**Kick-off: full-size humanoid robot for the hire trade**

An event hire firm wants two-legged humanoid robots to greet visitors, guide them and hand them things at fairs and in showrooms. Between bookings it lets them to universities. Crews change every week. They will lift the robot by its limbs, knock it against flight cases and stand it on floors wet with spilled drinks.

What the firm needs:
- Adult height, between 1.55 and 1.95 m, and no more than 65 kg, so that two people can lift it.
- It walks on level floors with 3 kg in each hand, and can hold that load at arm's length for the few seconds of a hand-over.
- At least 700 mm from shoulder to fingertip, to reach across a counter.
- It turns its upper body 90° to either side with its feet still.
- Two hours on a charge at 240 W average, from 48 V, which suits the firm's chargers.
- No cable outside the body for a visitor to catch.
- If power is cut, the hands keep hold of what they carry.
- An emergency stop to IEC 60947-5-1 that a bystander can reach.
- It hangs from the firm's gantries by two M8 eye bolts to DIN 580.
- One technician changes a damaged arm or leg at the venue within an hour.

We plan 100 robots a year. The build cost should stay under €45,000. We are a small maker of servo drives with three fitters, and there is €120,000 for all the tooling of this product.

Please come back with a layout, the load cases behind it, and a plain statement of where it is weak.

## Design

**What the loads ask of the joints**

1. *One leg carries everything.* I allow 58 kg, of which about 11.8 kg is in each leg. Standing on one leg, the hip holds 34.4 kg at 138 mm and the other leg at 276 mm: (34.4 × 0.138 + 11.8 × 0.276) × 9.81 = 79 N m. With 3 kg in each hand it is 87 N m.

2. *Arm's length.* The load lies 685 mm from the shoulder: 3 × 9.81 × 0.685 = 20 N m. The arm's own 5.1 kg at about 0.32 m adds 16, so the shoulder holds 36 N m. The elbow holds about 17 and the wrist about 4.

3. *A deep squat.* With flat feet the weight can lie at most 103 mm behind the ankles, at the heels' edge. With the ankles bent by their full 31°, the knees are 385 × sin 31° = 198 mm ahead of them. Each knee then holds 29 kg × 9.81 × 0.301 m = 86 N m.

**Thirty hollow joints from one family**

4. *Drive type.* Planetary gears are cheaper, but a sun wheel sits where the cables must go. I take strain wave gears with a frameless motor round a hollow shaft, so the leads can run through the joint axes, in bores of 12 to 32 mm. At the waist's roll and pitch the leads pass beside the axes, inside the torso. The ankle's lead and the thumb's thin cable still cross a joint in the open. A gaiter of coated fabric must cover each of these places; its drag on the joints has to be tried, and whether shin and foot pinch it at full roll.

5. *Count and sizes.* There are seven joints in each arm, six in each leg, three in the waist and one in the neck. Eight module sizes share three driver boards and one way of building. Three fitters make 3,000 modules a year, so this sameness serves the cost aim. The modules weigh about 30 kg, half the robot.

6. *Shoulder.* The 80 mm module gives 32 N m rated and 69 peak. That is 4 short for a lasting hold at 36, but enough for a hand-over. The 97 mm module would cure it at 0.6 kg more for each of four joints, up where weight hurts balance most.

7. *Hip roll.* The 80 mm module with a 101:1 gear gives 50 N m rated and 102 peak, which leaves 15 N m to catch a stumble. The 97 mm module gives 48 and 121, and is wider than the 92 mm cheeks round it. So I put the 80's motor behind a size 25 gear of 161:1, for 84 and 195 N m at 19 rpm.

8. *Hip pitch and knee.* Both give 94 N m rated and 267 peak. The hip pitch modules stand back to back, with outputs 88 mm from the middle, so they must be the short version of 84 mm. That leaves 8 mm between them and no room for brakes.

**Keeping weight out of the feet**

9. *Ankle pitch.* A module at the ankle would swing 800 mm from the hip. I put it 117 mm below the knee and drive the ankle by a rod, which saves 0.9 × (0.80² − 0.53²) = 0.32 kg m² at the hip, before rod and crank are counted. The crank is 29 mm and the lever 37, so torque gains at least 1.28 and peaks at 88 N m. The gain grows toward the ends of travel, where the controller holds that limit to spare the rod. The 88 N m hold the weight out to the toe's edge (56.6 × 9.81 × 0.149 = 83 N m). If later changes bring the 56.6 kg above the ankle to more than 60.2, the crank must be shorter. Without the gain, 69 N m would reach only 124 mm ahead of the ankle.

10. *Ankle roll.* A 60 mm module at 101:1 peaks at 34 N m, against 31 with the weight on the sole's side edge. The foot's bracket is a fork with a pin behind the module, so the weight stands between two bearings.

11. *Soles.* They are rubber with grooves across the tread, 3 mm deep, for wet floors.

**A skin that carries the load**

12. *Shells, not a skeleton with covers.* An inner frame would need a second set of parts that hirers break first. Here each section from shoulder to wrist and from hip to ankle is a pair of metal half shells, screwed together round its modules. As a closed tube, the thigh's top has a section modulus of π × 60.8² × 2.5 = 29,000 mm³, so the hip pitch's 267 N m makes under 10 MPa. Casting sets the 2.5 mm wall, not strength. Where a cheek feeds its load in from one side, the walls are 5 mm at the hip and 6 at the knee's driven cheek.

13. *Process.* Milling half a thigh takes a 6 kg block for a part of about 0.6 kg. Investment casting in A356-T6 needs 26 wax dies. At an allowance of €3,000 each that is €78,000, inside the tooling money. The shoulder's halves serve both arms.

14. *Covers.* Head, trunk and foot covers and the hands' plastic parts make 23 shapes. Moulds at €8,000 each would cost €184,000. They are printed in PA12 powder and painted, with no tooling. Covers too tall for the printer are bonded from two sections.

**A waist that turns and bows**

15. *Three joints in series.* Rods working in parallel would share the load, but need ball joints where the leg leads pass. In series the waist uses the same 80 mm modules. Yaw turns 151° each way, to a stop. With both loaded arms level in front, pitch holds 2 × 36 less about 10 for the mass behind its axis, or 62 N m. The 101:1 gear gives 50 rated and 102 peak.

**Hands, supply and stopping**

16. *Hands.* Each has six small worm-gear actuators. Their worms are bought as self-locking, which not all are, so the grip should stay when power goes.

17. *Battery.* 48 V × 10 Ah = 480 Wh, which is two hours at 240 W. That empties a new pack and leaves nothing for ageing, so a larger one must be found, and room for it. When braking lifts the bus above 57 V, a 4.7 ohm resistor takes 57² / 4.7 = 690 W.

18. *Stop.* The button on the back opens the contactor. The drivers then short the windings, which slows the fall but doesn't prevent it. That can drop 58 kg on a visitor, so the button, or a hung computer, must first set off a kneel under a separate controller, with a timed safety relay to open the contactor after that and a reserve battery in case the main one fails. The kneeling motion, the relay's delay, and the reserve battery's size and place have still to be worked out. Until tests show that it kneels from any step without tipping, and doesn't topple when its joints then go limp, no visitor may come near it.

**Changing a limb at the venue**

19. Shoulder and hip each have an in-line connector under a pressed front cap. The technician levers out the caps, parts the plug, undoes four cross screws, takes off the rear half of the fork, undoes six more screws and draws the limb off two spring pins. The idler's inner ring is bonded to that rear half, so a hot-air gun belongs in the kit.

**How it is made**
- Limb shells: cast, then seats, pads and holes machined.
- Module housings, shafts, flanges and caps: turned in 6061 and 7075.
- Brackets, barrels and pelvis frame: milled.
- Torso side plates, lower and upper shelves and foot plates: laser cut, then bored, drilled and tapped.
- Bought: gears, motors, bearings, seals, battery, computer, lidar, camera, force sensors, hand actuators.

**Order of assembly**
1. Build and run in the modules.
2. Fit hip pitch and waist yaw modules to the pelvis, then its covers.
3. Add waist, torso frame, battery, computer and power board.
4. Fit the shoulder pitch modules, neck and head, then the torso covers.
5. Build each leg and arm aside on the front half of its fork, threading leads before the shells close.
6. Screw the hip and shoulder brackets to the pitch outputs, seat the roll modules in them, hang each limb on its roll module and close the rear half.
7. Zero the axes and test under a gantry.

**Check against the brief**

| Target | Verdict |
|---|---|
| 1.55 to 1.95 m | Met: 98 + 385 + 415 + 121 + 126 + 392 + 211 = 1,748 mm |
| 65 kg | Met as drawn: 58 kg rated; the piece weights add up to about 59. The batteries, controller, gaiters and shin to come must be weighed against the other 6 kg |
| Walk with 3 kg a hand | Hip torque within peak; gait and heating to be tested |
| Hold at arm's length | Within peak at shoulder, elbow, wrist and waist; the fingers' grip and repeated hand-overs to be tested |
| Reach 700 mm | Met: 300 + 265 + 153 + 42 + 56 = 816 mm |
| Turn 90° | Met: 151° |
| Two hours from 48 V | Missed as the pack ages: 480 Wh needed, 480 held when new. To be tested with a larger one; 240 W is an estimate |
| No outside cables | Missed at two places: a 6 mm lead crosses the open gap above each foot, and a 1.5 mm cable shows at each thumb |
| Grip without power | To be tested |
| Emergency stop | Met for the button, 22 mm, on the back, 1.37 m up; missed for a safe stop: the robot falls until the kneel is built in, and that is then to be tested |
| Gantry | Met for hanging: two M8 threads in bosses on the neck shelf, with 29 kg on each bolt against 140 to DIN 580, and under 0.3 kN on each of the shelf's M3 side screws, which shear at over 3; a caught fall is to be tested |
| Limb change in an hour | To be tested |
| Wet floors, knocks, lifting by the limbs | To be tested, once the pull on wrist and ankle is worked out |
| 100 a year, three fitters | Not shown: over four modules a fitter each working day, besides the robots; the hours have to be timed |
| €45,000 | Not costed; cast shells, printed covers and one module family serve it |
| €120,000 tooling | Not costed in full; wax dies allowed at €78,000 |

**Where it is weak**
- It has no brakes. Without power it collapses, so it is started and parked on a gantry.
- A long one-legged stand with both hands full takes 87 N m from a hip rated at 84, so the controller must limit its length.
- With both hands full, the ankle roll has no reserve at the sole's edge, and the ankle pitch holds the weight only to 143 mm ahead. The gait must keep inside both, or the ankles need larger modules.
- The hip rolls inward only 17° before the controller stops it, as the fork meets the hip gear at 18.5°.
- With knee and ankle both at peak, I estimate 158 MPa in the outer shin's worst corner, against a yield of about 185. This needs a load test. A margin of 1.17 is too little where a break drops the robot: the shin misses the 1.5 that I ask of it. The corner must be thickened until it sees no more than 185 / 1.5 = 123 MPa, which makes the shin heavier. Fatigue from walking has to be worked out too. How far the thicker wall must reach, how thick it must be, and whether it then clears the ankle's module and lead, has to be worked out.

The model that follows doesn't have these changes yet. The gaiters, the larger main battery, the new stop with its separate controller and reserve battery, and the thicker shin must be in it and tested before we release it.

design.py (build123d, millimetres) builds the pieces and their assembly, and ends with product, the parts list, where each made piece names the folder of its shop programs. Part 1 of 5:

FILE: design.py
"""Full-size humanoid, 1,750 mm and 58 kg: thirty strain wave joints and two hands of six axes each.

Every link has its origin at its joint and is drawn standing, left side: +x outward, +y back, +z up.
"""

import math
from bisect import bisect
from collections import defaultdict, namedtuple
from functools import cache
from itertools import accumulate

from build123d import *


O, X, Y, Z = Vector(0, 0, 0), Vector(1, 0, 0), Vector(0, 1, 0), Vector(0, 0, 1)
SIDES = {"left": 1, "right": -1}

# ---- Skeleton
HIP_X, HIP_FORK, THIGH, SHIN, ANKLE_HEIGHT = 138, 181, 415, 385, 98
CALF_DROP = 117  # ankle pitch module below the knee
WAIST_Y, WAIST_TOP = 12, 121  # axis and output face of the waist yaw, from the hip axis
ROLL_RISE, PITCH_Y = 126, -32  # waist roll above the yaw output; the pitch axis crosses it so far ahead
SHOULDER_X, SHOULDER_Y, SHOULDER_Z = 188, 32, 286  # from the waist pitch axis
NECK_Y, NECK_Z = 32, 392
SHOULDER_FORK, UPPER_ARM, ELBOW_FORK, FOREARM, ELBOW_AHEAD = 130, 300, 112, 265, 12
ELBOW = Vector(0, -ELBOW_AHEAD, SHOULDER_FORK - UPPER_ARM)  # each from the seam above it
WRIST = Vector(0, 0, ELBOW_FORK - FOREARM)
KNEE = Vector(0, 0, HIP_FORK - THIGH)
CALF, ANKLE, WRIST_DRIVE = Vector(0, 0, -CALF_DROP), Vector(0, 0, -SHIN), Vector(0, 0, -42)

POSE = {
    "waist yaw": 2,
    "left shoulder pitch": -12.5, "left shoulder roll": 10.5, "left elbow": 19.5,
    "right shoulder pitch": 7, "right shoulder roll": 9, "right elbow": 17.5, "right forearm turn": -12, "right wrist pitch": -5, "right wrist flexion": 3,
    "left thumb swing": 35, "left thumb flexion": -7, "right thumb swing": 20,
    "left hip pitch": 15, "left knee": 0.5, "left ankle pitch": 3,
    "right hip pitch": -8, "right knee": 3, "right ankle pitch": 6.6,
}

# ---- Screws and fits
Thread = namedtuple("Thread", "pitch clear head key lengths")  # ISO 4762 class 12.9, with the lengths in stock; all go in with medium thread lock
THREADS = {2: Thread(0.4, 2.4, 3.8, 1.5, (6, 10)), 2.5: Thread(0.45, 2.9, 4.5, 2, (8, 12, 16, 20, 25)), 3: Thread(0.5, 3.4, 5.5, 2.5, (8, 12, 16, 20, 25, 30, 45)),
           4: Thread(0.7, 4.5, 7, 3, (12, 16, 20, 25, 35)), 5: Thread(0.8, 5.5, 8.5, 4, (16, 20, 25, 35)), 6: Thread(1, 6.6, 10, 5, ()), 8: Thread(1.25, 9, 13, 6, ())}
PILOT_PLAY, GLUE_PLAY, LEAD_IN = 0.04, 0.04, 0.4  # on diameter: off a pilot's shaft, in a bonded seat; chamfer of every fit
BEARING_PRESS, CAM_PRESS, CAP_PRESS = 0.012, 0.06, 0.09  # on diameter; one ring of each bearing is pressed, the other floats under a spring or slides on with a retaining compound that warmth undoes
WALL, COVER_WALL, STOCK = 2.5, 2.2, 0.8  # cast shells, printed covers, machining stock on castings
SEAM, TURN_GAP = 0.4, 1.0  # between two halves of a link; between two links

# ---- Joint modules. Depths are from the output face: front and back of the gear's fixed ring
Module = namedtuple("Module", "d length bore flange disc front back seat pilot rear fixed_circle out_circle screw count out_screw out_count flex bearing stator gap board rated peak rpm grams")
MODULES = {
    "52": Module(52, 62, 12, 41, 4, 9, 26, 31, 41, 40.6, 46.5, 31, 2.5, 4, 2.5, 4, 28, "6703", 38, 27, "small", 3.5, 8.3, 80, 320),
    "60": Module(60, 63, 12, 48, 4, 9, 27, 32, 47, 46, 54, 37, 2.5, 4, 2.5, 4, 35.5, "6703", 43, 29, "small", 6.6, 23, 75, 450),
    "70": Module(70, 72.5, 18, 56, 5, 11, 33, 39, 56, 55.6, 63, 44, 3, 6, 3, 6, 43, "6705", 52, 37, "medium", 19.8, 42, 68, 730),
    "80": Module(80, 73, 18, 66, 5, 11, 34, 40, 63, 62, 73, 54, 3, 6, 3, 6, 51, "6705", 58, 41, "medium", 32, 69, 61, 900),
    "97": Module(97, 85.5, 27, 79, 6, 14, 41, 48, 78, 74, 88, 65, 4, 6, 4, 6, 63.5, "6707", 70, 50, "large", 48, 121, 54, 1500),
    "120": Module(120, 100.5, 32, 99, 7, 17, 48, 56, 98, 86, 109, 84, 5, 8, 5, 8, 81, "6708", 81, 58, "large", 94, 267, 44, 2520),
    "120S": Module(120, 84, 32, 99, 7, 14, 39, 47, 98, 92, 109, 84, 5, 8, 5, 8, 81, "6708", 87, 65, "large", 94, 267, 44, 2300),  # the compact hip unit
}
# The hip roll unit: the 80's motor and driver behind a size 25 gear. Its fixed ring is all steel, with the standard circular spline's 85 outside and twelve M4 on 75, so it fits the barrel
MODULES["85"] = MODULES["80"]._replace(d=85, length=79, back=40, seat=47, fixed_circle=75, out_circle=52, screw=4, count=12, out_screw=5, flex=63.5, grams=1400)
BUILT_ON = {"85": "80"}  # whose motor, magnet ring and lip seal it takes
GEAR_SIZES = {"52": 11, "60": 14, "70": 17, "80": 20, "85": 25, "97": 25, "120": 32, "120S": 32}
BOUGHT_GRAMS = {"52": (18, 10, 55, 75, 50), "60": (24, 20, 75, 105, 80), "70": (45, 25, 130, 165, 110), "80": (65, 45, 165, 210, 170), "85": (65, 120, 165, 500, 260),
                "97": (100, 85, 270, 350, 290), "120": (190, 190, 440, 590, 560), "120S": (170, 160, 370, 520, 500)}  # rotor, wave generator, stator, circular spline, flexspline
RATIO, MOUNT_SCREWS = 51, {2.5: 25, 3: 30, 4: 35, 5: 35}
SLOW_AXES = {"hip roll": (161, 84, 195, 19), "ankle roll": (101, 9.6, 34, 37), "waist roll": (101, 50, 102, 30), "waist pitch": (101, 50, 102, 30)}  # ratio, N m rated and peak, rpm
# Spring pins as thick as the screws pass from the gear through the output flange into the link, and grip in all three drilled holes: their length, and their angles on the bolt circle
OUTPUT_PINS = {"52": (12, (180,)), "60": (12, (0, 180)), "70": (16, (30, 210)), "80": (16, (30, 210)), "85": (20, (30, 210)), "97": (16, (30, 210)),
               "120": (20, (22.5, 202.5)), "120S": (20, (22.5, 202.5))}
# Two more key each roll module of a leg to its seat
SEAT_PIN, SEAT_PIN_PROUD, SEAT_PIN_ANGLES = 10, 4.5, {"60": 0, "85": 15}  # length, height over the seat, and the first one's angle on the bolt circle
PIN_PROUD, PIN_SPRING = 3.5, 0.2  # over the output's face; on a free pin's diameter
SPRING_PINS = {2.5: ("ISO 8752", 0.5), 3: ("ISO 8752", 0.6), 4: ("ISO 8752", 0.8), 5: ("ISO 13337", 0.5)}  # standard and wall
WAVE_WASHER = (0.25, 1.1, 0.8)  # preloads the rotor's bearings: strip, free height, fitted height
WAVES = {"6703": 4, "6705": 5, "6707": 7, "6708": 8}  # of each bearing's washer
BEARINGS = {"6703": (17, 23, 4), "6705": (25, 32, 4), "6707": (35, 44, 5), "6708": (40, 50, 6), "6805": (25, 37, 7), "6808": (40, 52, 7), "6902": (15, 28, 7),
            "CRB20": (20, 31, 5)}  # bore, outside and width to ISO 15, and a thin crossed roller ring
ENCODER_SEATS = {"6703": 16.2, "6705": 24, "6707": 34, "6708": 39}  # the step on a rotor shaft's end that its magnet ring is pushed onto
TUBES = {12: 14, 18: 20, 27: 30, 32: 35}  # stock tube round each cable bore
TUBE_STEP, GUIDE_PLAY, GUIDE_PRESS = 0.5, 0.3, 0.1  # on diameter: turned off both ends of the tube; its rear end in the guide; the guide in the cover
TUBE_END, GUIDE_DEPTH, OUTPUT_RING = 1.2, 2.9, (3.3, 5.1)  # from the rear cover's face
# screws, plug and phases are radii; ring and out_ring are the diameters of the rotor's and the output's magnet; wire and way those of a motor lead and of the hole for all three
# socket is the side of each of the two chain sockets, and clamp the place of a screw of the lead clamp
Board = namedtuple("Board", "d hole screws ring out_ring cover plug socket clamp phases wire way pads")
BOARDS = {"small": Board(37, 15.5, 15.8, 24, 17, 40.6, 13, 6.6, (-7.6, 12), 16.2, 1.3, 3.5, ((8.3, -9.2), (7.8, -6.4), (13.4, 9.1))),
          "medium": Board(52, 21.5, 23, 32, 23, 55.6, 18.5, 9, (-12.4, 14.4), 23.1, 1.7, 4, ((10.6, -9.5), (13.1, -4.6), (2.1, 13.6))),
          "large": Board(70, 36.5, 32, 47, 38, 74, 26.5, 9, (-20.4, 14.4), 31.3, 2.4, 5.5, ((-8.7, -20.8), (15.3, -16.9), (22.9, 20.1)))}
BOARD_THICK, COVER_DEPTH, COVER_FLOOR, ENCODER_ROOM, END_TURNS, ROTOR_RING = 1.6, 8, 1.4, 3.5, 2.5, (1.9, 3.1)  # ROTOR_RING: from the board
LEG_LEAD, ARM_LEAD, SOCKET_HIGH = 6, 4, 4.5  # a chain's lead: two cores of 2.5 or 1 mm2 and a CAN pair, in FEP
SOCKET_WALL, SOCKET_GAP, PLUG_NOSE = 0.8, 0.6, 3.7  # a driver has two sockets in parallel, one for the lead that arrives and one for the next
CLAMP_GRIP, CLAMP_SQUEEZE, CLAMP_HIGH = 3, 0.3, {LEG_LEAD: 6.7, ARM_LEAD: 5.3}  # how far the clamp's roof reaches past the plugs, how much it presses on a jacket, and its top
CLAMP_LUG, CLAMP_RIB = (5.4, 2.2), (4.4, 4.4)  # width and height of the clamp's lugs, and of the cover's ribs under them
LIMB_PLUG, LIMB_DROP = (16, 6, 14, 9, 6), 24  # in-line pair at shoulder and hip: width, thickness, length of the socket, of the plug's grip and of its nose; how far below the roll axis they meet

# ---- Forks. Each cheek: radius, inner face, outer face, cap; the module's output face and the barrel's ends are from the link's middle
Fork = namedtuple("Fork", "module radius cap face drive idle idler")
SHOULDER = Fork("80", 44, 82, 43, (41, 63), (47, 63), "6805")
HIP = Fork("85", 46, 86, 54.5, (52.5, 75), (57, 75), "6805")
ELBOW_JOINT = Fork("70", 37.5, 68, 46, (42, 60), (42, 55), "6805")
KNEE_JOINT = Fork("120", 63, 118, 57, (54, 68), (54, 68), "6808")
ELBOW_BARREL, KNEE_BARREL = (38.5, 41), (63.2, 53)  # radius, half length
CAP_THICK, CAP_SKIRT, SMALL_CAP, PLATE = 1.5, 4, 58, 4  # PLATE: under the heads of a cheek's screws
YAW_FACE, LID = 1.5, 3.5  # a yaw output's face above its seam, and the underside of a closing half's lid below it
YAW_PLATES = {"60": 6.5, "70": 8, "97": 10.5}  # that of the carrying half, which takes the whole limb's bending
CALF_FACE, CALF_BUMP, ANKLE_TIP = -9, (35, 73), (32, 38, 51)  # x of the ankle drive's output; radius and x of the bump; radius, inner and outer x of the tips
WRIST_FACE, BLADE = 31, (30, 36)  # x of the wrist drive's output, and of the blade's bearing wall
CABLE_WAY = 8
SHIN_TOOLING = [(s * y, z) for y, z in ((40.3, 40.3), (22.5, -SHIN)) for s in (1, -1)]  # (y, z) of the holes under the caps by which a shin is screwed down for machining

# ---- Outer shapes, as rows of (z, x0, x1, y0, y1, fullness in front, fullness behind, parting); a fullness of 2 is an ellipse
SHOULDER_FORK_ROWS = [(-129.5, -48, 48, -48, 48, 2, 2), (-108, -47, 47, -49, 49, 2, 2), (-80, -44, 44, -52, 53, 2.2, 2.3), (-50, -41, 41, -57, 58, 2.6, 2.9),
                      (-25, -41, 41, -60, 60, 4, 4), (0, -42, 42, -60, 60, 5, 5)]
UPPER_ARM_ROWS = [(-158, -37, 37, -38, 22, 3, 2.6), (-141, -36, 36, -34, 27, 2.8, 2.4), (-123, -30, 30, -24, 31, 2.2, 2.2), (-100, -34, 34, -25, 38, 2, 2),
                  (-52, -44, 44, -38, 47, 2, 2), (-20, -47, 47, -46, 49, 2, 2), (-0.5, -48, 48, -48, 48, 2, 2)]
ELBOW_FORK_ROWS = [(-111.5, -43, 43, -31, 55, 2, 2), (-96, -43, 43, -29, 54, 2, 2), (-76, -42, 43, -25, 52, 2.3, 2.1), (-50, -46, 49, -24, 46, 2.8, 2.5),
                   (-25, -52, 56, -30, 38, 4, 4), (0, -53, 58, -33, 33, 5, 5)]
FOREARM_ROWS = [(-183, 35.5, 47, -14, 14, 3, 3, 38), (-176, 33.5, 50, -22, 22, 4, 4, 38), (-153, 30, 52, -28, 28, 4, 4, 38), (-126, 29.5, 52, -30, 30, 3.8, 3.8, 37.5),
                (-107, 12, 51, -32, 32, 3.4, 3.4, 30), (-90, -21, 50, -35, 35, 3, 3, 16), (-65, -36, 49, -39, 39, 2.9, 2.9, 3), (-42, -41, 48, -41, 41, 2.8, 2.8, 0),
                (-18, -42, 45, -43, 43, 2.3, 2.3, 0), (-0.5, -43, 43, -43, 43, 2, 2, 0)]
HIP_FORK_ROWS = [(-180.5, -62, 62, -62, 62, 2, 2), (-143, -61, 62, -60, 63, 2, 2), (-100, -54, 58, -61, 66, 2, 2.2), (-62, -42, 50, -67, 70, 2.4, 2.8),
                 (-30, -41, 44, -72, 72, 4, 4), (0, -44, 44, -72, 72, 5, 5)]
# The thicker wall that takes a cheek's load into its shell: its thickness, half the channel down its middle, where it starts from the parting, and its span in z
HIP_NECK, SHIN_NECK = (5, 8, 30, (-95, -15)), (6, 8, 34, (-95, -30))
THIGH_ROWS = [(-230, -49, 49, -61, 30, 1.4, 3), (-198, -51, 51, -62, 32, 1.45, 3), (-168, -51, 51, -61, 32, 1.6, 2.8), (-127, -53, 53, -60, 42, 1.75, 2.4),
              (-70, -56, 56, -60, 55, 1.85, 2.1), (-25, -60, 60, -61, 60, 2, 2), (-0.5, -62, 62, -62, 62, 2, 2)]
THIGH_FLUTE = (Vector(50, -10, -98), Vector(0.05, 0.09, 1), 100, 330)  # the dish in each flank: its deepest point, the way it runs, and its radius across and along
SHIN_ROWS = [(-385, -48, 48, -28, 28, 4, 4), (-355, -47, 47, -35, 38, 3, 3), (-320, -44, 43, -42, 48, 2.2, 2.3), (-285, -45, 43, -44, 53, 2, 2), (-235, -49, 46, -46, 53, 1.9, 2),
             (-165, -55, 54, -52, 53, 1.9, 2.2), (-115, -59, 58, -56, 53, 2, 2.4), (-75, -63, 63, -58, 54, 2.6, 3), (-40, -65, 65, -60, 56, 4, 4), (0, -65, 65, -60, 58, 5, 5)]

# ---- Cross screws and dowels of each pair of halves, as (z, -1 for the front or inner rim and 1 for the other)
Seam = namedtuple("Seam", "screw inset screws dowels")
SHOULDER_FORK_SEAM = Seam(3, 6.5, [(-74, -1), (-74, 1), (-118, -1), (-118, 1)], [(-100, -1), (-100, 1)])
UPPER_ARM_SEAM = Seam(3, 6.5, [(-15, -1), (-15, 1), (-58, -1), (-58, 1), (-120, -1), (-120, 1)], [(-35, -1), (-92, 1)])
ELBOW_FORK_SEAM = Seam(3, 6.5, [(-64, -1), (-64, 1), (-101, 1)], [(-101, -1), (-88, 1)])
FOREARM_SEAM = Seam(3, 6.5, [(-20, -1), (-20, 1), (-128, -1)], [(-48, -1), (-48, 1)])
HIP_FORK_SEAM = Seam(4, 6.5, [(-88, -1), (-88, 1), (-150, -1), (-150, 1)], [(-110, -1), (-110, 1)])
THIGH_SEAM = Seam(4, 9, [(-68, -1), (-68, 1), (-185, -1), (-150, 1)], [(-22, -1), (-105, 1)])
SHIN_SEAM = Seam(4, 6, [(-66, -1), (-175, 1), (-288, -1), (-288, 1)], [(-175, -1), (-235, 1)])
BOSS_GRIP, DOWEL, DOWEL_PLAY = 10, (3, 10), 0.1  # the dowels are pressed into the first half, and slide into the closing one

# ---- Shoulder and hip barrels: x of the pitch output from the roll axis, and of the bracket's inner face
BARREL_RADII, SLEEVE, SLEEVE_LEG, SLEEVE_SCREW, BASE_HALF = {"shoulder": 43.5, "hip": 44.5}, 1.5, 32, 26, 28
SHOULDER_OUT, HIP_OUT, BRACKET_FLOOR = -58, -50, -45.7
HIP_CLOCK, HEAD_SINK = 22.5, {"shoulder": 0, "hip": 0.5}  # the hip pitch's screws straddle the seat ring, and stand in spot faces, so that their heads clear the roll gear
BRACKET_WAYS, SLEEVE_SEAM = {"shoulder": 12, "hip": 24}, (6, 0.3)  # the hole for the lead; y and depth of the line round a shoulder's sleeve
ROLL_LOOPS = {"shoulder": [(-38, 17.5, 0), (-38, 21, -35, 22), (35.5, 28, -35, 27)], "hip": [(-37.5, 9, 0), (-37.5, 32, -33), (31, 30, -33)]}  # corners of the service loop in each barrel

# ---- Linkages, with each pin's place from its axis. The wrist's is a parallelogram; the ankle's crank is shorter than its lever, and gains torque
ANKLE_LEVER, CRANK_RADIUS, CRANK_REST, ROD_END_X = Vector(0, 36, -9), 29, -19, -30.5  # CRANK_REST: degrees from level, standing
WRIST_LEVER, LINK_THICK, LINK_X = Vector(0, 16, 0), 3.5, (36.5, 41)
ROD_END, ROD_THREAD, LOCK_NUT = (24, 9, 15.9, 12, 42), 8, (13, 4)  # male rod end to ISO 12240-4 series K: head, its width, ball, its width, reach; its nut: across flats, height
ANKLE_PIN, CLEVIS_CHEEK, CLEVIS_FACE = 8, 8, 1  # CLEVIS_FACE: depth of the spot faces under head and nut
FIT_BOLT, CLEVIS_BOLT = (13, 5.5, 4, 6, 11), 25  # the clevis's shoulder screw to ISO 7379: head, its height, key, thread and its length; its shoulder, which stops short, so that the head clamps
# At the ankle's peak the rod pushes with 3.6 kN: 160 MPa on the crank pin's seat, and 22 N m at its shoulder. A class 05 nut clamps the ball on that shoulder with 11 kN, so ball and journal bend as one up to 40 N m
CRANK_EYE, CRANK_SEAT, CRANK_PRESS, CRANK_RECESS = 11, 13, 0.04, 18.2  # radius of the crank round its pin; the pin's bored seat, its interference, and the recess for its head
CRANK_HEAD, CRANK_THREAD = (15, 1.5, 0.3), (6, 8.5)  # the pin's head, its height, and its gap to the output flange; its thread beyond the ball, and in all
BALL_EDGE = 0.3  # chamfer of a ball's bore, and radius at the root of the crank pin's journal
LOOP_RADIUS, LOOP_CLIP = 25.5, (Vector(4, -36, -200), 9.5, 0.8, 8.5)  # the service loop of the ankle's lead, and the clip above it: the seat of its screw on the shin, width, strip, and reach to the lead

# ---- Wrist and hand
WRIST_OUT, HAND_PLATE, HAND_BASE, SENSOR = 33, (31.5, 38), (-36, -29.5), (44, 10, 34)  # SENSOR: diameter, height, screw circle
HAND_NECK, HAND_EYE, HAND_GROOVE, HAND_SLOT = 17, 14, 4.3, (5.4, -24.5)  # HAND_SLOT: its width, and z of its round end
PALM_ROWS = [(-145, -11, 17, -40, 40, 5, 5, 3), (-125, -14, 18, -40, 40, 4.5, 4.5, 2), (-92, -18, 19, -35, 36, 3.4, 3.4, 0), (-64, -19, 20, -25, 26, 2.3, 2.3, 0), (-46, -22, 22, -22, 22, 2, 2, 0)]
PALM_SPLIT, PALM_NECK, KNUCKLE, FINGER_PITCH, PHALANX, COUPLER = -2, -60, Vector(7, 0, -153), 19, 42, 4.25
FINGERS = {"index": 50, "middle": 56, "ring": 50, "little": 38}  # length of the outer phalanx
ACTUATOR = (12, 10, 34, 41)  # micro worm servo: height, width, length of the case and with its tab
SLEEVE_PLAY, SLEEVE_RIB = 0.3, 1.2  # each actuator is pushed into a closed sleeve, between ribs that take up the printer's stray
FINGER_SLEEVE, THUMB_SLEEVE, SWING_SLEEVE, SWING_WALLS = (8, 33), (15, 33), (8.6, 17.5), (2.4, 4.5)  # from the actuator's axis; roof and sides of the one that stands free on the palm
KNUCKLE_PIN, COUPLER_PIN, KNURL = (3, 16), (2, 12), 0.08  # KNURL: how much the ridges add to a pin's diameter
THUMB_CHEEK, TAB_THICK = (20, 3), 2  # reach and thickness
FINGER_DRIVE = (0.6, 1, 100)  # N m rated and peak, degrees a second
THUMB_BASE, THUMB_KNUCKLE, THUMB_SLANT, THUMB = Vector(-8, -33, -80), Vector(0, -40, -46), 35, 62
PALM_SCREWS, PALM_FLOOR = [(-20, -100), (22, -100)], 13
HAND_BOARD, HAND_BOARD_SCREWS = (30, 22, Vector(7.4, 0, -97)), (-12.5, 12.5)  # width, length, and the middle of the face that carries its sockets
HAND_SOCKETS = {"chain": (0, -7.2), "sensor": (0, 0.3), "thumb swing": (10.5, -7.9), "thumb flexion": (-10.5, -7.9), **{name: (7 * k - 10.5, 7.9) for k, name in enumerate(FINGERS)}}  # across, and down

# ---- Ankle and foot
ANKLE_OUT, FOOT_FRONT, SOLE, FOOT_PLATE, FOOT_SPLIT, FOOT_TOE, SOLE_INSET = 68, 76, 12, 8, -22, 9, 1
FOOT_PLAN = [(-58, -150, 46), (58, -150, 46), (51, 104, 40), (-51, 104, 40)]
FOOT_LEVELS = [(-86, 0, 0), (-72, 0, 0), (-58, 9, 16), (-47.5, 26, 56)]  # z of the cover's edges, and how far each is set in at the sides and at the toe
FOOT_BASE, FOOT_FLARE = 21, 28  # half widths of the bracket's base, and of its front upright there
FOOT_IDLER, IDLER_BUSH = (5, 13), 10  # y of the bracket's rear upright, and its bush's outside
ROLL_PIN, ROLL_BRIDGE, ROLL_KEEPER = 22, (14.5, 20, 6.5), -7  # the bush's pin; y span and top of the bridge that holds its rear end; z of the screw whose washer keeps it in
TREAD = (20, 6, 3, 1.5)  # pitch, width and depth of the sole's grooves; draft in degrees
FOOT_SCREWS, FOOT_COVER_SCREWS = [(x, y) for x in (-12, 12) for y in (-54, -9)], [(x, y) for x in (-30, 30) for y in (-110, -40, -4, 66)]

# ---- Pelvis
PELVIS_ROWS = [(-72, -72, 72, -38, 42, 3.5, 3.5), (-62, -81, 81, -55, 59, 3.5, 3.5), (-35, -87, 87, -72, 76, 4, 4), (5, -90, 90, -79, 83, 4, 4), (45, -99, 99, -79, 85, 3.8, 3.6),
               (73, -105, 105, -77, 85, 3.4, 3.2), (76, -105, 105, -77, 85, 3.4, 3.2)]
PELVIS_BAND_ROWS = [(-80, -140, 140, -115, 115, 3.4, 3.2), (60, -112, 112, -84, 92, 3.4, 3.2), (92, -97, 97, -68, 78, 3.4, 3.2), (110, -86, 86, -57, 69, 3.4, 3.2)]
PELVIS_FRAME = [(-62, -25, 8), (-25, -63, 20), (28, -63, 20), (66, -25, 8), (66, 81, 3), (-44, 81), (-62, 66)]
PELVIS_WEB, PELVIS_PANEL, PELVIS_SCREWS, HIP_OPENING, HIP_DISH = 9, 4, (21, 56), 65, (91, 77)  # the hip's fork swings through the dish
HIP_RELIEF = (63, 1.4, 45)  # the covers' lower corners are a cone that the fork clears as it rolls in: x at the opening, slope, and degrees to either side of plumb
STOP_BLOCK, STOP_POST = (28, 32), (12, 41, 22)  # width and height of the waist's block; width, radius and screws of the post that it meets behind

# ---- Waist and torso frame; of these only the post, its block and the bracket's heel show
POST, ROLL_OUT, PITCH_OUT, FRAME_X, FRAME_PLATE, SHELF = (72, 24), 78, 84, 82, 8, 6
FRAME_SIDE = [(-38, -38, 37), (38, -38, 30), (104, 56, 10), (104, 198, 10), (90, 225, 20), (90, 300, 10), (66, 326, 5), (1, 326, 5), (-24, 292, 10), (-24, 232, 20), (-46, 198, 10), (-46, 56, 10)]
FRAME_WINDOWS = [[(-30, 84, 10), (21, 84, 10), (21, 174, 10), (-30, 174, 10)], [(37, 84, 10), (88, 84, 10), (88, 174, 10), (37, 174, 10)]]
SHELVES = {"lower": (62, (-58, 110), (-32, 29, 90)), "upper": (186, (-46, 104), (-32, 29, 90)), "neck": (319, (1, 63), (6, 58))}  # z, span in y, y of the side screws
BATTERY, COMPUTER = ((-76, 76), (28, 108), 92), ((-55, 55), (-56, 16), 110)  # spans in x and y, height
POWER_BOARD, CONTACTOR, CONVERTER = (110, 64, Vector(0, -10, 200)), ((-66, -16), (42, 96), 46), ((4, 68), (40, 98), 22)
POWER_PLUGS = {"battery": (-6, 23), "contactor": (-30, 23), "neck": (11, 25), "converter": (26, 25), "stop": (39, 25), "left arm": (47, 10), "right arm": (-47, 10),
               "left leg": (46, -12), "right leg": (-46, -12), "waist": (0, -26), "coil": (-25, -25), "computer": (27, -26), "dump": (-47, -39), "sense": (47, -39), "thermostat": (-37, -25)}
FUSE_PEG, POWER_APRON = (-18, 11), 14  # the board reaches so much further forward than its posts
DUMP_RESISTOR, DUMP_SCREWS = ((49, 29, 15), 70, Vector(0, -1.5, 200)), ((-19.85, -10.7), (19.85, 10.7))  # the 50 W aluminium-housed pattern: its foot and height, length over the tags, place on the right side plate
THERMOSTAT = (20, 7, 3.7)  # on the resistor's back
HOIST_POINTS, HOIST_BOSS, HOIST_NOTCH = [(s * 66, 12) for s in (1, -1)], (20, 10), 22  # M8, for a gantry's eye bolts to DIN 580, on bosses that lift their rings clear of the cover; the notches beside the collar
SLIM_PLUG, COMPUTER_PORTS = (8.8, 3.8, 11, 6.5), tuple((x, -12, 70) for x in COMPUTER[0])  # the head's two cables end in plugs that pass the neck's bore: width, thickness, grip and nose; their ports
BATTERY_PORTS, SOCKET_REACH = tuple((x, BATTERY[1][1], 22) for x in (-14, 14)), 18  # its charging socket and on/off button
IMU = ((-13, 13), (-11, 11), 10)
UNITS = {"lower": [("Battery", BATTERY, "lithium battery pack 48 V 10 Ah with BMS, thermistors, charging socket and on/off button", "#1f3f77 plastic", 2900, 0), ("Computer", COMPUTER, "embedded computer 64 GB with fan, 24 V 60 W", "#1c1d20 paint", 1100, 9)],
         "upper": [("Contactor", CONTACTOR, "DC contactor 60 V 100 A, coil 48 V", "#1c1d20 plastic", 190, 0), ("Converter", CONVERTER, "DC-DC converter 48 V to 24 V, 200 W", "aluminium", 170, 6)]}

# ---- Torso covers
TORSO_KEEL = [(-84, -103, 103, -66, 100, 3, 4), (-54, -133, 133, -96, 130, 3, 4)]  # the chamfer below the belly
KEEL_RISE = 5  # degrees, toward the back
TORSO_ROWS = [(-110, -114, 114, -61, 119, 3, 4), (-76, -118, 118, -63, 121, 3, 4), (0, -126, 126, -67, 125, 2.9, 4), (106, -134, 134, -76, 129, 2.9, 4),
              (190, -140, 140, -86, 129, 2.9, 4), (250, -144, 144, -88, 126, 3, 4), (300, -143, 143, -88, 118, 3.4, 3.8), (352, -136, 136, -86, 102, 3.6, 3.4)]
BREAST = [(-96, 160), (-85, 196), (-69, 242), (-42, 294), (-8, 328), (36, 340), (88, 332), (140, 296)]  # (y, z) up the sloping breast and over the shoulders
BREAST_CURVE = [(0, 0, 0), (75, 6, -1), (155, 20, -13)]  # at each x: how far that line lies back and up
BELLY_SEAM, BELLY_GAP = [(-160, 106), (-82, 106, 20), (-48, 125, 20), (48, 125, 20), (82, 106, 20), (160, 106)], 1.6
BELLY_PANEL = [(-8, 118, -100, 124, 30), (-44, 108, -100, 124, 30), (-74, 76, -90, 106, 18)]  # its root, its foot and its face: y at the bottom, half width, bottom, top, corner
SHOULDER_WELL, COLLAR = (132, 64, 212), (64, -36, 98)  # floor, half width and bottom of the well; half width, front and back of the collar's opening
CHEST_SCREWS, BELLY_SCREWS = [(20, 230), (47, 272)], [(-28, 20), (44, 20)]  # CHEST_SCREWS: y to either side of the shoulder
STOP_BUTTON, BUTTON_SEAT, BUTTON_PANEL, BACK_SEAM = Vector(0, 0, 226), 123, 6, 195
LOWER_SECTIONS = {("chest", -1): "Chest band front", ("chest", 1): "Chest band rear", ("belly", -1): "Belly lip"}

# ---- Head, from the neck's output face
BROW, CROWN_TOP, HEAD_FLOOR, HEAD_PLAN = 174, 211, 138, (83, -110, 105)
FACE_OUTSIDE = [(81, 170), (78, 120), (72, 66), (58, 24), (34, 7), (0, 5)]
FACE_INSIDE = [(66, 170), (64, 120), (58, 68), (46, 37), (26, 25), (0, 23)]
FACE_SIDE = [(-40, 166), (-43, 90, 60), (-50, 30, 40), (-47, 0), (8, 0), (-6, 36, 40), (11, 166)]
FACE_BEVEL = (-37, -52, 8)  # round the face's opening: from y, to y, width there
LIDAR, TRAY = (Vector(0, -18, 145), 65, 27, 54, 59), 3  # base's underside, width, height, the dome's diameter and reach; the floor under it
CAMERA, BROW_WINDOW, BROW_TILT = (90, 25), Vector(0, -90, 153), 35  # length and section; the window's middle, and how far it and the camera look down, to see the hands and the floor
CROWN_SCREWS, CROWN_HOLE = [(-48, -52), (48, -52), (-36, 52), (36, 52)], -18  # CROWN_HOLE: y of the vent near its top


# ======== Shapes that many pieces are built from
def quadrant(a, b, power, steps):
    """Points at even steps along a quarter of a superellipse, from (a, 0) to (0, b), and its length."""
    turns = [k * math.pi / 400 for k in range(201)]
    fine = [(a * abs(math.cos(t)) ** (2 / power) * (k < 200), b * math.sin(t) ** (2 / power)) for k, t in enumerate(turns)]
    run = [0, *accumulate(math.dist(p, q) for p, q in zip(fine, fine[1:]))]
    points = []
    for s in (run[-1] * k / steps for k in range(steps)):
        i = bisect(run, s) - 1
        t = (s - run[i]) / (run[i + 1] - run[i])
        points.append(tuple(u + (v - u) * t for u, v in zip(fine[i], fine[i + 1])))
    return [*points, (0, b)], run[-1]


def half_outline(row, way, steps, trim=0.0):
    """The spline round that half of a row which lies toward way (+-X or +-Y); its ends stop trim short of the parting."""
    z, x0, x1, y0, y1, front, back, mid = row
    centre = (y0 + y1) / 2 if way.X else 0
    if way.X:
        start, reach = Vector(mid + way.X * trim, centre, z), (x1 - mid if way.X > 0 else mid - x0) - trim
        wings = [(-Y, centre - y0, front), (Y, y1 - centre, back)]
    else:
        start, reach, power = Vector(mid, way.Y * trim, z), (y1 if way.Y > 0 else -y0) - trim, back if way.Y > 0 else front
        wings = [(-X, mid - x0, power), (X, x1 - mid, power)]
    sides, tangents = [], []
    for across, wide, power in wings:
        points, length = quadrant(wide, reach, power, steps)
        sides.append([start + across * u + way * v for u, v in points])
        tangents.append((way - across * max(0, 1.9 - power)).normalized() * (length / steps))
    return Edge.make_spline(sides[0] + sides[1][-2::-1], [tangents[0], -tangents[1]], parameters=list(range(2 * steps + 1)), scale=False)


def even(rows, pitch):
    """Rows at even steps, on curves that pass through the given ones and never overshoot them."""
    steps = [math.hypot(b[0] - a[0], max(abs(v - u) for u, v in zip(a[1:5], b[1:5]))) for a, b in zip(rows, rows[1:])]
    rates = [[(v - u) / h for u, v in zip(a, b)] for a, b, h in zip(rows, rows[1:], steps)]
    slopes = [rates[0], *([2 * p * q / (p + q) if p * q > 0 else 0 for p, q in zip(a, b)] for a, b in zip(rates, rates[1:])), rates[-1]]
    out, count = [], max(round(sum(steps) / pitch), 5)
    for i in range(count):
        s, k = i * sum(steps) / (count - 1), 0
        while k < len(steps) - 1 and s > steps[k]:
            s, k = s - steps[k], k + 1
        t, h = s / steps[k], steps[k]
        out.append(tuple((1 + 2 * t) * (1 - t) ** 2 * a + t * (1 - t) ** 2 * h * p + t * t * (3 - 2 * t) * b + t * t * (t - 1) * h * q
                         for a, b, p, q in zip(rows[k], rows[k + 1], slopes[k], slopes[k + 1])))
    return out


def body(rows, wall=0.0, way=None, trim=0.0, pitch=14, steps=6):
    """A smooth solid through rows, or the room a wall inside it; with way, only the half on that side, trim short of the parting."""
    rows = even([(*r, 0)[:8] for r in rows], pitch)
    if wall:
        near = [(rows[max(k - 1, 0)], rows[min(k + 1, len(rows) - 1)]) for k in range(len(rows))]
        rows = [(r[0], *(r[i] + wall * min(math.hypot(1, (b[i] - a[i]) / (b[0] - a[0])), 3) * (1 if i % 2 else -1) for i in range(1, 5)), *r[5:]) for r, (a, b) in zip(rows, near)]
    wires = []
    for row in rows:
        curve = half_outline(row, way or X, steps, trim)
        wires.append(Wire([curve, Edge.make_line(curve @ 1, curve @ 0) if way else half_outline(row, -X, steps)]))
    return Solid.make_loft(wires)


def rod(d, start, way, length):
    """A cylinder from start along way."""
    return Solid.make_cylinder(d / 2, length, Plane(origin=start, z_dir=way))


def block(x, y, z):
    """A box between two values on each axis."""
    return Solid.make_box(*(abs(b - a) for a, b in (x, y, z)), Plane((min(x), min(y), min(z))))


def outline(corners, plane=Plane.XY):
    """A face through corners (u, v) or (u, v, radius) on a plane."""
    face = Face(Wire.make_polygon([c[:2] for c in corners]))
    for u, v, radius in (c for c in corners if len(c) > 2):
        face = face.fillet_2d(radius, [min(face.vertices(), key=lambda p: math.hypot(p.X - u, p.Y - v))])
    return plane * face


def prism(corners, axis, span):
    """Corners (y, z) along X, (x, z) along Y or (x, y) along Z, between the two values of span."""
    plane = Plane.YZ if axis.X else Plane.XZ if axis.Y else Plane.XY
    return Solid.extrude(Pos(axis * span[0]) * outline(corners, plane), axis * (span[1] - span[0]))


def turned(profile, start=(0, 0, 0), way=Z):
    """A solid of revolution from corners (radius, height) or (radius, height, corner radius), standing on start along way."""
    return Plane(origin=start, z_dir=way) * Solid.revolve(outline(profile, Plane.XZ), 360, Axis.Z)


def one(shape):
    """The solid that a boolean leaves, without crumbs."""
    return max(Compound(shape).solids() if isinstance(shape, list) else shape.solids(), key=lambda s: s.volume)


def flipped(v):
    return Vector(-v.X, v.Y, v.Z)


# ======== Machined features: each starts at a point and goes along a way, into the piece
Cut = namedtuple("Cut", "kind at way d depth outer", defaults=[0])  # drill, tap, ream, pocket, fit (a bored seat), spigot (leaves a pin of d within outer)
Station = namedtuple("Station", "at out across clock", defaults=[0])  # a module's output face, the way it looks, and where its first screw lies


def cut_solid(c):
    r = c.d / 2
    if c.kind in ("tap", "ream"):
        core, run_out = (r - THREADS[c.d].pitch / 2, 2 * THREADS[c.d].pitch) if c.kind == "tap" else (r - 0.1, 1)
        profile = [(0, 0), (r, 0), (r, c.depth), (core, c.depth), (core, c.depth + run_out), (0, c.depth + run_out)]
    elif c.kind == "fit":
        profile = [(0, 0), (r + LEAD_IN, 0), (r, LEAD_IN), (r, c.depth), (0, c.depth)]
    elif c.kind == "spigot":
        profile = [(r - LEAD_IN, 0), (c.outer / 2, 0), (c.outer / 2, c.depth), (r, c.depth), (r, LEAD_IN)]
    else:
        return rod(c.d, c.at, c.way, c.depth)
    return turned(profile, c.at, c.way)


def machine(cuts):
    """Takes the features off the part that is being built."""
    for c in cuts:
        add(cut_solid(c), mode=Mode.SUBTRACT, clean=False)


def handed(cuts, side):
    return [c._replace(at=flipped(c.at), way=flipped(c.way)) for c in cuts] if side < 0 else cuts


def circle(st, d, count, depth=0.0, first=0.0):
    """The points of a bolt circle, depth behind a station's face."""
    first += st.clock + (45 if count == 4 else 0)
    return [st.at - st.out * depth + st.across.rotate(Axis((0, 0, 0), st.out), first + 360 * k / count) * (d / 2) for k in range(count)]


def screw_length(d, grip, hold=1.5):
    """The shortest screw in stock that holds so many diameters deep."""
    return min(n for n in THREADS[d].lengths if n >= grip + hold * d)


def seat_taps(m, st, through=0.0):
    return [Cut("tap", p, -st.out, m.screw, through + 2 if through else 2.5 * m.screw + 0.5) for p in circle(st, m.fixed_circle, m.count, m.seat)]


def seat_cuts(m, st, thick=0.0, deep=0.0):
    """A module's seat, through a plate so thick or into a body so deep: pilot bore and tapped holes."""
    return [Cut("fit", st.at - st.out * m.seat, -st.out, m.pilot, deep or thick + 0.5), *seat_taps(m, st, thick)]


def seat_pin_places(size, st, depth):
    return circle(st, MODULES[size].fixed_circle, 2, depth, SEAT_PIN_ANGLES[size]) if size in SEAT_PIN_ANGLES else []


def seat_pin_holes(size, st):
    m = MODULES[size]
    return [Cut("drill", p, -st.out, m.screw, SEAT_PIN - SEAT_PIN_PROUD) for p in seat_pin_places(size, st, m.seat)]


def pin_places(size, st, depth=0.0, hands=(1,)):
    """Where an output's pins stand; a link that serves both sides, or has a mirrored twin, needs the places of both hands."""
    angles = sorted({hand * a % 360 for a in OUTPUT_PINS[size][1] for hand in hands})
    return [circle(st, MODULES[size].out_circle, 1, depth, a)[0] for a in angles]


def output_holes(size, st, plate, hands=(1, -1), outside=False):
    """Holes for an output's screws and pins through a plate, made from the flange's side or from outside."""
    m, (depth, way) = MODULES[size], (-plate, -st.out) if outside else (0, st.out)
    return [*(Cut("drill", p, way, THREADS[m.out_screw].clear, plate + 0.5) for p in circle(st, m.out_circle, m.out_count, depth)),
            *(Cut("drill", p, way, m.out_screw, plate + 0.5) for p in pin_places(size, st, depth, hands))]

def flange_cuts(size, st, recess, plate, hands=(1, -1)):
    """What a module's output flange is screwed to: a pilot recess and the holes."""
    return [Cut("fit", st.at - st.out * recess, st.out, MODULES[size].flange, recess), *output_holes(size, st, plate, hands)]


# ======== Standard parts
@cache
def make_screw(d, length):
    t = THREADS[d]
    with BuildPart() as screw:
        add(turned([(0, -length), (0.38 * d, -length), (d / 2, 0.12 * d - length), (d / 2, 0), (t.head / 2, 0), (t.head / 2, 0.9 * d), (t.head / 2 - 0.1 * d, d), (0, d)]))
        with BuildSketch(Plane.XY.offset(d)):
            RegularPolygon(t.key / 2, 6, major_radius=False)
        extrude(amount=-0.55 * d, mode=Mode.SUBTRACT)
    return screw.part


@cache
def make_dowel(d, length):
    with BuildPart() as dowel:
        add(turned([(0, 0), (0.4 * d, 0), (d / 2, 0.1 * d), (d / 2, length - 0.1 * d), (0.4 * d, length), (0, length)]))
    return dowel.part


@cache
def make_spring_pin(d, length):
    """Slotted, and drawn at its free diameter."""
    r = (d + PIN_SPRING) / 2
    bore = r - SPRING_PINS[d][1]
    with BuildPart() as pin:
        add(turned([(bore, 0), (r - 0.3, 0), (r, 0.6), (r, length - 0.6), (r - 0.3, length), (bore, length)]))
        add(block((0, d), (-0.12 * d, 0.12 * d), (0, length)), mode=Mode.SUBTRACT)
    return pin.part


@cache
def make_knurled_pin(d, length, knurled):
    """Straight knurls over that much of its length, drawn as their envelope"""
    with BuildPart() as pin:
        add([make_dowel(d, length), turned([(0, 0.4), (d / 2, 0.4), ((d + KNURL) / 2, 0.6), ((d + KNURL) / 2, knurled - 0.6), (d / 2, knurled - 0.4), (0, knurled - 0.4)])])
    return pin.part


@cache
def make_ring(inside, outside, high):
    """A plain ring that stands on z = 0: a bush, a magnet or a bearing's race."""
    with BuildPart() as ring:
        with BuildSketch():
            Circle(outside / 2)
            Circle(inside / 2, mode=Mode.SUBTRACT)
        extrude(amount=high)
    return ring.part


@cache
def make_grommet(bore):
    """Lines the mouth of a cable bore, flush with its face."""
    r = bore / 2
    with BuildPart() as grommet:
        add(turned([(r - 1.3, 0, 0.9), (r + LEAD_IN, 0), (r, -LEAD_IN), (r, -4), (r - 1.3, -4, 0.9)]))
    return grommet.part


@cache
def make_wave_washer(number):
    """As wide as a bearing's outer ring; drawn at its free height."""
    (strip, free, _), (bore, outside, _), waves = WAVE_WASHER, BEARINGS[number], WAVES[number]
    turns = [2 * math.pi * k / (8 * waves) for k in range(8 * waves)]
    wave = lambda d: Edge.make_spline([(d / 2 * math.cos(a), d / 2 * math.sin(a), (free - strip) * math.sin(waves * a / 2) ** 2) for a in turns], periodic=True)
    with BuildPart() as washer:
        add(Solid.extrude(Face.make_surface_from_curves(wave((bore + outside) / 2), wave(outside - 0.3)), Z * strip))
    return washer.part


@cache
def make_race(number, outer):
    """The balls or rollers are drawn as a bead on the inner ring, which runs in the outer one's groove"""
    bore, outside, width = BEARINGS[number]
    bead, play = 0.15 * (outside - bore), 0.05 * outer
    split, rim = bore / 2 + 0.16 * (outside - bore) + play, (outside if outer else bore) / 2
    with BuildPart() as race:
        add(turned([(rim, 0), (split, 0), (split, width / 4 - play), (split + bead, width / 4 - play), (split + bead, 0.75 * width + play), (split, 0.75 * width + play), (split, width), (rim, width)]))
    return race.part


# ======== Joint module: the output face lies at z = 0 and looks up
OWN = Station(Vector(0, 0, 0), Z, X)
Stack = namedtuple("Stack", "boss hub spigot roller cam ledge wall iron front_bearing tie")


@cache
def stack(size):
    """What follows from a module's sizes: diameters of the gear's output boss, the flange's hub and the housing's spigot, and heights inside."""
    m = MODULES[size]
    bore, outside, width = BEARINGS[m.bearing]
    ledge = COVER_DEPTH - m.length
    wall = ledge + ENCODER_ROOM + 1 + width
    return Stack(boss=m.flange - (6 if m.d > 60 else 5), hub=outside + 4, spigot=max(m.stator, m.flex) + 2.6, roller=-round(m.front + 0.45 * (m.back - m.front)), cam=round(0.35 * (m.back - m.front)),
                 ledge=ledge, wall=wall, iron=(wall + 0.5 + END_TURNS, -m.back - 0.5 - END_TURNS), front_bearing=-m.disc - 3 - width, tie=3 if m.d > 80 else 2)


def mount_screw(m):
    """Length of the screws that hold a module, and the depth of their heads' seats."""
    hold = round(1.8 * m.screw)
    length = MOUNT_SCREWS[m.screw]
    return length, m.seat - length + hold


def tie_places(d, count, depth=0.0):
    """Two places between the holes of a bolt circle, for the screws that keep a loose module together."""
    return circle(OWN, d, 2, depth, 90 + (180 / count if count > 6 else 0))


def tie_screw(m):
    length = MOUNT_SCREWS[m.screw] - (10 if m.screw > 3 else 5)
    return length, m.seat - 0.5 - length


@cache
def make_gear_ring(size):
    """Circular spline and outer race of the crossed roller bearing."""
    m, s, t = MODULES[size], stack(size), THREADS[MODULES[size].screw]
    step = s.roller - 1 if s.boss > m.flex else s.roller + 2
    with BuildPart() as ring:
        add(turned([(m.flange / 2, -m.front), (m.d / 2 - 0.5, -m.front), (m.d / 2, -m.front - 0.5), (m.d / 2, -m.back), (s.spigot / 2, -m.back), (s.spigot / 2, 2 - m.back),
                    (m.flex / 2 + 0.05, 2 - m.back), (m.flex / 2 + 0.05, step), (s.boss / 2 + 0.05, step), (s.boss / 2 + 0.05, -m.front - 3), (m.flange / 2, -m.front - 3)]))
        for places, seat in ((circle(OWN, m.fixed_circle, m.count), mount_screw(m)[1]), (tie_places(m.fixed_circle, m.count), tie_screw(m)[1])):
            with Locations(*places):
                CounterBoreHole(t.clear / 2, t.head / 2 + 0.2, seat, m.back)
    return ring.part


def gear_taps(size):
    m, s = MODULES[size], stack(size)
    deep = -s.roller - m.disc - 1
    return [Cut("tap", p, -Z, d, deep) for d, places in ((m.out_screw, circle(OWN, m.out_circle, m.out_count, m.disc)), (s.tie, tie_places(m.out_circle, m.out_count, m.disc))) for p in places]


@cache
def make_flexspline(size):
    """The flexible cup on the inner race of the crossed roller bearing."""
    m, s = MODULES[size], stack(size)
    inside, floor = m.flex / 2 - 0.5, s.roller if s.boss > m.flex else s.roller + 1
    with BuildPart() as cup:
        add(turned([(s.hub / 2, -m.disc), (s.boss / 2, -m.disc), (s.boss / 2, floor), (m.flex / 2, floor), (m.flex / 2, 2 - m.back), (inside, 2 - m.back),
                    *([(inside, s.roller)] if inside > s.hub / 2 else []), (s.hub / 2, s.roller)]))
        add([rod(c.d, c.at, c.way, c.depth) for c in gear_taps(size)], mode=Mode.SUBTRACT)
        add([rod(m.out_screw, p, -Z, OUTPUT_PINS[size][0] - PIN_PROUD) for p in pin_places(size, OWN)], mode=Mode.SUBTRACT)
    return cup.part


def make_wave_generator(size):
    m = MODULES[size]
    return make_ring(BEARINGS[m.bearing][0] + 2, m.flex - 1.1, stack(size).cam)


@cache
def make_lip_seal(size):
    m, s = MODULES[size], stack(size)
    with BuildPart() as seal:
        add(turned([(s.boss / 2, 0), (m.flange / 2, 0), (m.flange / 2, -3), (m.flange / 2 - 0.8, -3), (m.flange / 2 - 0.8, -1), (s.boss / 2, -1.6)]))
    return seal.part


@cache
def make_stator(size):
    m, (low, high) = MODULES[size], stack(size).iron
    a, b = m.gap / 2, m.stator / 2
    with BuildPart() as stator:
        add(turned([(a, low), (a + 1, low), (a + 1, low - END_TURNS, 1), (b - 1, low - END_TURNS, 1), (b - 1, low), (b, low),
                    (b, high), (b - 1, high), (b - 1, high + END_TURNS, 1), (a + 1, high + END_TURNS, 1), (a + 1, high), (a, high)]))
    return stator.part


def make_magnet_rotor(size):
    m, (low, high) = MODULES[size], stack(size).iron
    return make_ring(BEARINGS[m.bearing][0] + 2, m.gap - 1, high - low)


def make_encoder_ring(size):
    m = MODULES[size]
    return make_ring(ENCODER_SEATS[m.bearing] + GLUE_PLAY, BOARDS[m.board].ring, ROTOR_RING[1] - ROTOR_RING[0])


def make_output_ring(size):
    m = MODULES[size]
    return make_ring(TUBES[m.bore] - TUBE_STEP + GLUE_PLAY, BOARDS[m.board].out_ring, OUTPUT_RING[1] - OUTPUT_RING[0])


def housing_profile(size):
    m, s, c = MODULES[size], stack(size), LEAD_IN
    outside, width = BEARINGS[m.bearing][1] + GLUE_PLAY, BEARINGS[m.bearing][2]
    lip, pilot, rear, iron, room = (s.spigot - PILOT_PLAY) / 2, (m.pilot - PILOT_PLAY) / 2, m.rear / 2, m.stator / 2 + 0.025, BOARDS[m.board].ring / 2 + 1.5
    return [(iron + c, 1.5 - m.back), (lip - c, 1.5 - m.back), (lip, 1.5 - m.back - c), (lip, -m.back), (m.d / 2, -m.back), (m.d / 2, 0.5 - m.seat), (m.d / 2 - 0.5, -m.seat),
            (pilot, -m.seat), (pilot, -m.seat - 4), (rear, -m.seat - 5), (rear, s.ledge + 0.5), (rear - 0.5, s.ledge), (room, s.ledge), (room, s.ledge + ENCODER_ROOM),
            (outside / 2 - 1, s.ledge + ENCODER_ROOM), (outside / 2 - 1, s.wall - width), (outside / 2, s.wall - width), (outside / 2, s.wall - c), (outside / 2 + c, s.wall),
            (iron - 0.7, s.wall), (iron - 0.7, s.iron[0]), (iron, s.iron[0]), (iron, 1.5 - m.back - c)]


def housing_cuts(size):
    m, s, b = MODULES[size], stack(size), BOARDS[MODULES[size].board]
    thick = m.seat - m.back
    return [*(Cut("drill", p, -Z, THREADS[m.screw].clear, thick + 0.5) for p in circle(OWN, m.fixed_circle, m.count, m.back)),
            *(Cut("drill", p, -Z, m.screw, thick + 0.5) for p in seat_pin_places(size, OWN, m.back)),
            *(Cut("tap", p, -Z, m.screw, thick + 2) for p in tie_places(m.fixed_circle, m.count, m.back)),
            *(Cut("tap", p, Z, 2, 5.5) for p in circle(OWN, 2 * b.screws, 2, -s.ledge, 90)),
            Cut("drill", Vector(b.phases, 0, s.ledge), Z, b.way, s.wall - s.ledge + 0.5)]


@cache
def make_motor_housing(size):
    with BuildPart() as housing:
        add(turned(housing_profile(size)))
        machine(housing_cuts(size))
    return housing.part


def shaft_profile(size):
    m, s, c = MODULES[size], stack(size), 0.3
    bore, _, width = BEARINGS[m.bearing]
    r, tight, hollow, top, end = bore / 2, BEARING_PRESS / 2, TUBES[m.bore] / 2 + 0.4, s.front_bearing + width, s.ledge + 1.5
    step, shoulder = ENCODER_SEATS[m.bearing] / 2, s.ledge + ROTOR_RING[1]
    return [(hollow, top), (r + tight - c, top), (r + tight, top - c), (r + tight, s.front_bearing), (r + 0.7, s.front_bearing), (r + 0.7, 3 - m.back + s.cam), (r + 1 + CAM_PRESS / 2, 2 - m.back + s.cam),
            (r + 1 + CAM_PRESS / 2, 2 - m.back), (r + 3, 2 - m.back), (r + 3, s.iron[1]), (r + 0.975, s.iron[1]), (r + 0.975, s.iron[0]), (r + 0.7, s.iron[0] - 1), (r + 0.7, s.wall),
            (r + tight, s.wall), (r + tight, shoulder + c), (r - 0.1, shoulder), (step, shoulder), (step, end + 0.2), (step - 0.2, end), (hollow, end)]


@cache
def make_rotor_shaft(size):
    with BuildPart() as shaft:
        add(turned(shaft_profile(size)))
    return shaft.part


def flange_profile(size):
    m, s, c = MODULES[size], stack(size), LEAD_IN
    outside, width = BEARINGS[m.bearing][1] + GLUE_PLAY, BEARINGS[m.bearing][2]
    r, hub, tube, top = (m.flange - PILOT_PLAY) / 2, (s.hub - PILOT_PLAY) / 2, (TUBES[m.bore] - TUBE_STEP + GLUE_PLAY) / 2, s.front_bearing + width + WAVE_WASHER[2]
    return [(m.bore / 2 + c, 0), (r - c, 0), (r, -c), (r, -m.disc), (hub, -m.disc), (hub, s.front_bearing + c), (hub - c, s.front_bearing), (outside / 2 + c, s.front_bearing),
            (outside / 2, s.front_bearing + c), (outside / 2, top), (tube + c, top), (tube, top + c), (tube, -1.5), (m.bore / 2, -1.5), (m.bore / 2, -c)]


def output_flange_cuts(size):
    m, tie = MODULES[size], stack(size).tie
    ties = tie_places(m.out_circle, m.out_count)
    return [*(Cut("drill", p, -Z, THREADS[m.out_screw].clear, m.disc + 0.5) for p in circle(OWN, m.out_circle, m.out_count)), *(Cut("drill", p, -Z, m.out_screw, m.disc + 0.5) for p in pin_places(size, OWN)),
            *(Cut("drill", p, -Z, THREADS[tie].clear, m.disc + 0.5) for p in ties), *(Cut("pocket", p, -Z, THREADS[tie].head + 0.4, tie + 0.3) for p in ties)]


@cache
def make_output_flange(size):
    with BuildPart() as flange:
        add(turned(flange_profile(size)))
        machine(output_flange_cuts(size))
    return flange.part


def tube_profile(size):
    """The front step is bonded into the output flange; the rear one carries the output's magnet ring, and runs in the guide."""
    m, c = MODULES[size], 0.2
    bore, r, step, end, ring, seat = m.bore / 2, TUBES[m.bore] / 2, (TUBES[m.bore] - TUBE_STEP) / 2, TUBE_END - m.length, OUTPUT_RING[1] - m.length, -m.disc - 3
    return [(bore, -1.5), (step - c, -1.5), (step, -1.5 - c), (step, seat), (r, seat), (r, ring), (step, ring), (step, end + c), (step - c, end), (bore, end)]


@cache
def make_cable_tube(size):
    with BuildPart() as tube:
        add(turned(tube_profile(size)))
    return tube.part


def guide_profile(bore):
    seat = next(BOARDS[m.board].hole + 1 for m in MODULES.values() if m.bore == bore)
    r, lip, journal, floor = (seat + GUIDE_PRESS) / 2, bore / 2 - 0.2, (TUBES[bore] - TUBE_STEP + GUIDE_PLAY) / 2, 0.2 - TUBE_END
    return [(lip + 2, 0), (r - 0.2, 0), (r, -0.2), (r, -COVER_FLOOR), (r + 0.7, -COVER_FLOOR), (r + 0.7, -GUIDE_DEPTH), (journal + 0.3, -GUIDE_DEPTH), (journal, 0.3 - GUIDE_DEPTH),
            (journal, floor), (lip, floor), (lip, -0.6)]


@cache
def make_tube_guide(bore):
    """Stands still in the rear cover: it centres the cable tube's end, and its lip keeps the lead off the turning rim."""
    with BuildPart() as guide:
        add(turned(guide_profile(bore)))
    return guide.part


def socket_place(board, hand):
    """The middle of one of a driver's two sockets, seen from behind; hand is 1 or -1."""
    b = BOARDS[board]
    return Vector(-b.plug, hand * (b.socket + SOCKET_GAP) / 2)


def clamp_screws(board):
    x, y = BOARDS[board].clamp
    return [Vector(x, y), Vector(x, -y)]


def keyed(side):
    """A square with one corner off."""
    h = side / 2
    return [(-h, -h), (h, -h), (h, h - 1.2), (h - 1.2, h), (-h, h)]


SOCKET_TOP = BOARD_THICK + SOCKET_HIGH - COVER_DEPTH  # from the rear cover's face


@cache
def make_chain_socket(side):
    """Stands on the board at z = 0; its contacts aren't drawn"""
    with BuildPart() as socket:
        Box(side, side, SOCKET_HIGH, align=(Align.CENTER, Align.CENTER, Align.MIN))
        add(prism(keyed(side - 2 * SOCKET_WALL), Z, (SOCKET_HIGH - PLUG_NOSE - 0.1, SOCKET_HIGH)), mode=Mode.SUBTRACT)
    return socket.part


@cache
def make_chain_plug(side, lead):
    """Its shoulder stands on the socket, and the clamp's roof lies on its head; the rear cover's face is z = 0."""
    with BuildPart() as plug:
        with BuildSketch(Plane.XY.offset(SOCKET_TOP)):
            RectangleRounded(side, side, 1.7)
        extrude(amount=lead - CLAMP_SQUEEZE - SOCKET_TOP)
        add(prism(keyed(side - 2 * SOCKET_WALL), Z, (SOCKET_TOP - PLUG_NOSE, SOCKET_TOP)))
        chamfer(plug.edges().group_by(Axis.Z)[0], 0.3)
    return plug.part


def plug_window(board):
    """Width and length of the opening round both plugs."""
    side = BOARDS[board].socket
    return side + 0.4, 2 * side + SOCKET_GAP + 0.4


def clamp_cuts(board):
    return [Cut("drill", at, Z, THREADS[2].clear, CLAMP_LUG[1] + 0.2) for at in clamp_screws(board)]


@cache
def make_lead_clamp(board, lead):
    """A roof on four feet, screwed to the rear cover: it holds both plugs in their sockets, and presses each lead on the cover, whichever way it leaves."""
    b, (wide, long), (x, y), lug = BOARDS[board], plug_window(board), BOARDS[board].clamp, CLAMP_LUG[0] / 2
    inside, end = x + lug, long / 2 + CLAMP_GRIP
    half = [(-b.plug - wide / 2 - CLAMP_GRIP, end, 1.5), (x - lug, end, 1.6), (x - lug, y + lug, lug - 0.01), (inside, y + lug, lug - 0.01)]
    with BuildPart() as clamp:
        with BuildSketch():
            add(outline(half + [(u, -v, r) for u, v, r in half[::-1]]))
            Circle(b.d / 2 + 1, mode=Mode.INTERSECT)
            Circle(b.hole / 2 + 0.5, mode=Mode.SUBTRACT)
        extrude(amount=CLAMP_HIGH[lead])
        with BuildSketch():
            with Locations((-b.plug, 0)):
                Rectangle(b.d, long)
                Rectangle(lead + 0.2, b.d)
        extrude(amount=lead - CLAMP_SQUEEZE, mode=Mode.SUBTRACT)
        with BuildSketch(Plane.XY.offset(CLAMP_LUG[1])):
            with Locations(*clamp_screws(board)):
                RectangleRounded(2 * lug + 1, 2 * lug + 0.4, 1.7)
        extrude(amount=CLAMP_HIGH[lead], mode=Mode.SUBTRACT)
        machine(clamp_cuts(board))
    return clamp.part


def limb_section(inset):
    wide, thick = LIMB_PLUG[0] / 2 - inset, LIMB_PLUG[1] / 2 - inset
    return [(-wide, -thick), (wide, -thick), (wide, thick - 1.5), (wide - 1.5, thick), (-wide, thick)]


@cache
def make_limb_connector(plug):
    """One half of the in-line pair; they lie along z and meet at z = 0. Contacts and latch aren't drawn"""
    _, _, long, grip, nose = LIMB_PLUG
    with BuildPart() as half:
        add(prism(limb_section(0), Z, (0, grip) if plug else (-long, 0)))
        add(prism(limb_section(SOCKET_WALL), Z, (-nose, 0)), mode=Mode.ADD if plug else Mode.SUBTRACT)
    return half.part


def cover_profile(board):
    b, ears = BOARDS[board], BOARD_THICK - COVER_DEPTH
    seat = (b.hole + 1) / 2
    return [(seat, 0), (b.cover / 2 - 0.5, 0), (b.cover / 2, -0.5), (b.cover / 2, 0.3 - COVER_DEPTH), (b.d / 2 + 0.5, 0.3 - COVER_DEPTH), (b.d / 2 + 0.5, ears), (seat, ears)]


def cover_cuts(board):
    ears = circle(OWN, 2 * BOARDS[board].screws, 2, 0, 90)
    return [*(Cut("drill", p, -Z, THREADS[2].clear, COVER_DEPTH - BOARD_THICK + 0.5) for p in ears), *(Cut("pocket", p, -Z, THREADS[2].head + 0.4, 2.4) for p in ears),
            *(Cut("tap", p, -Z, 2, CLAMP_RIB[1] + 0.6) for p in clamp_screws(board))]
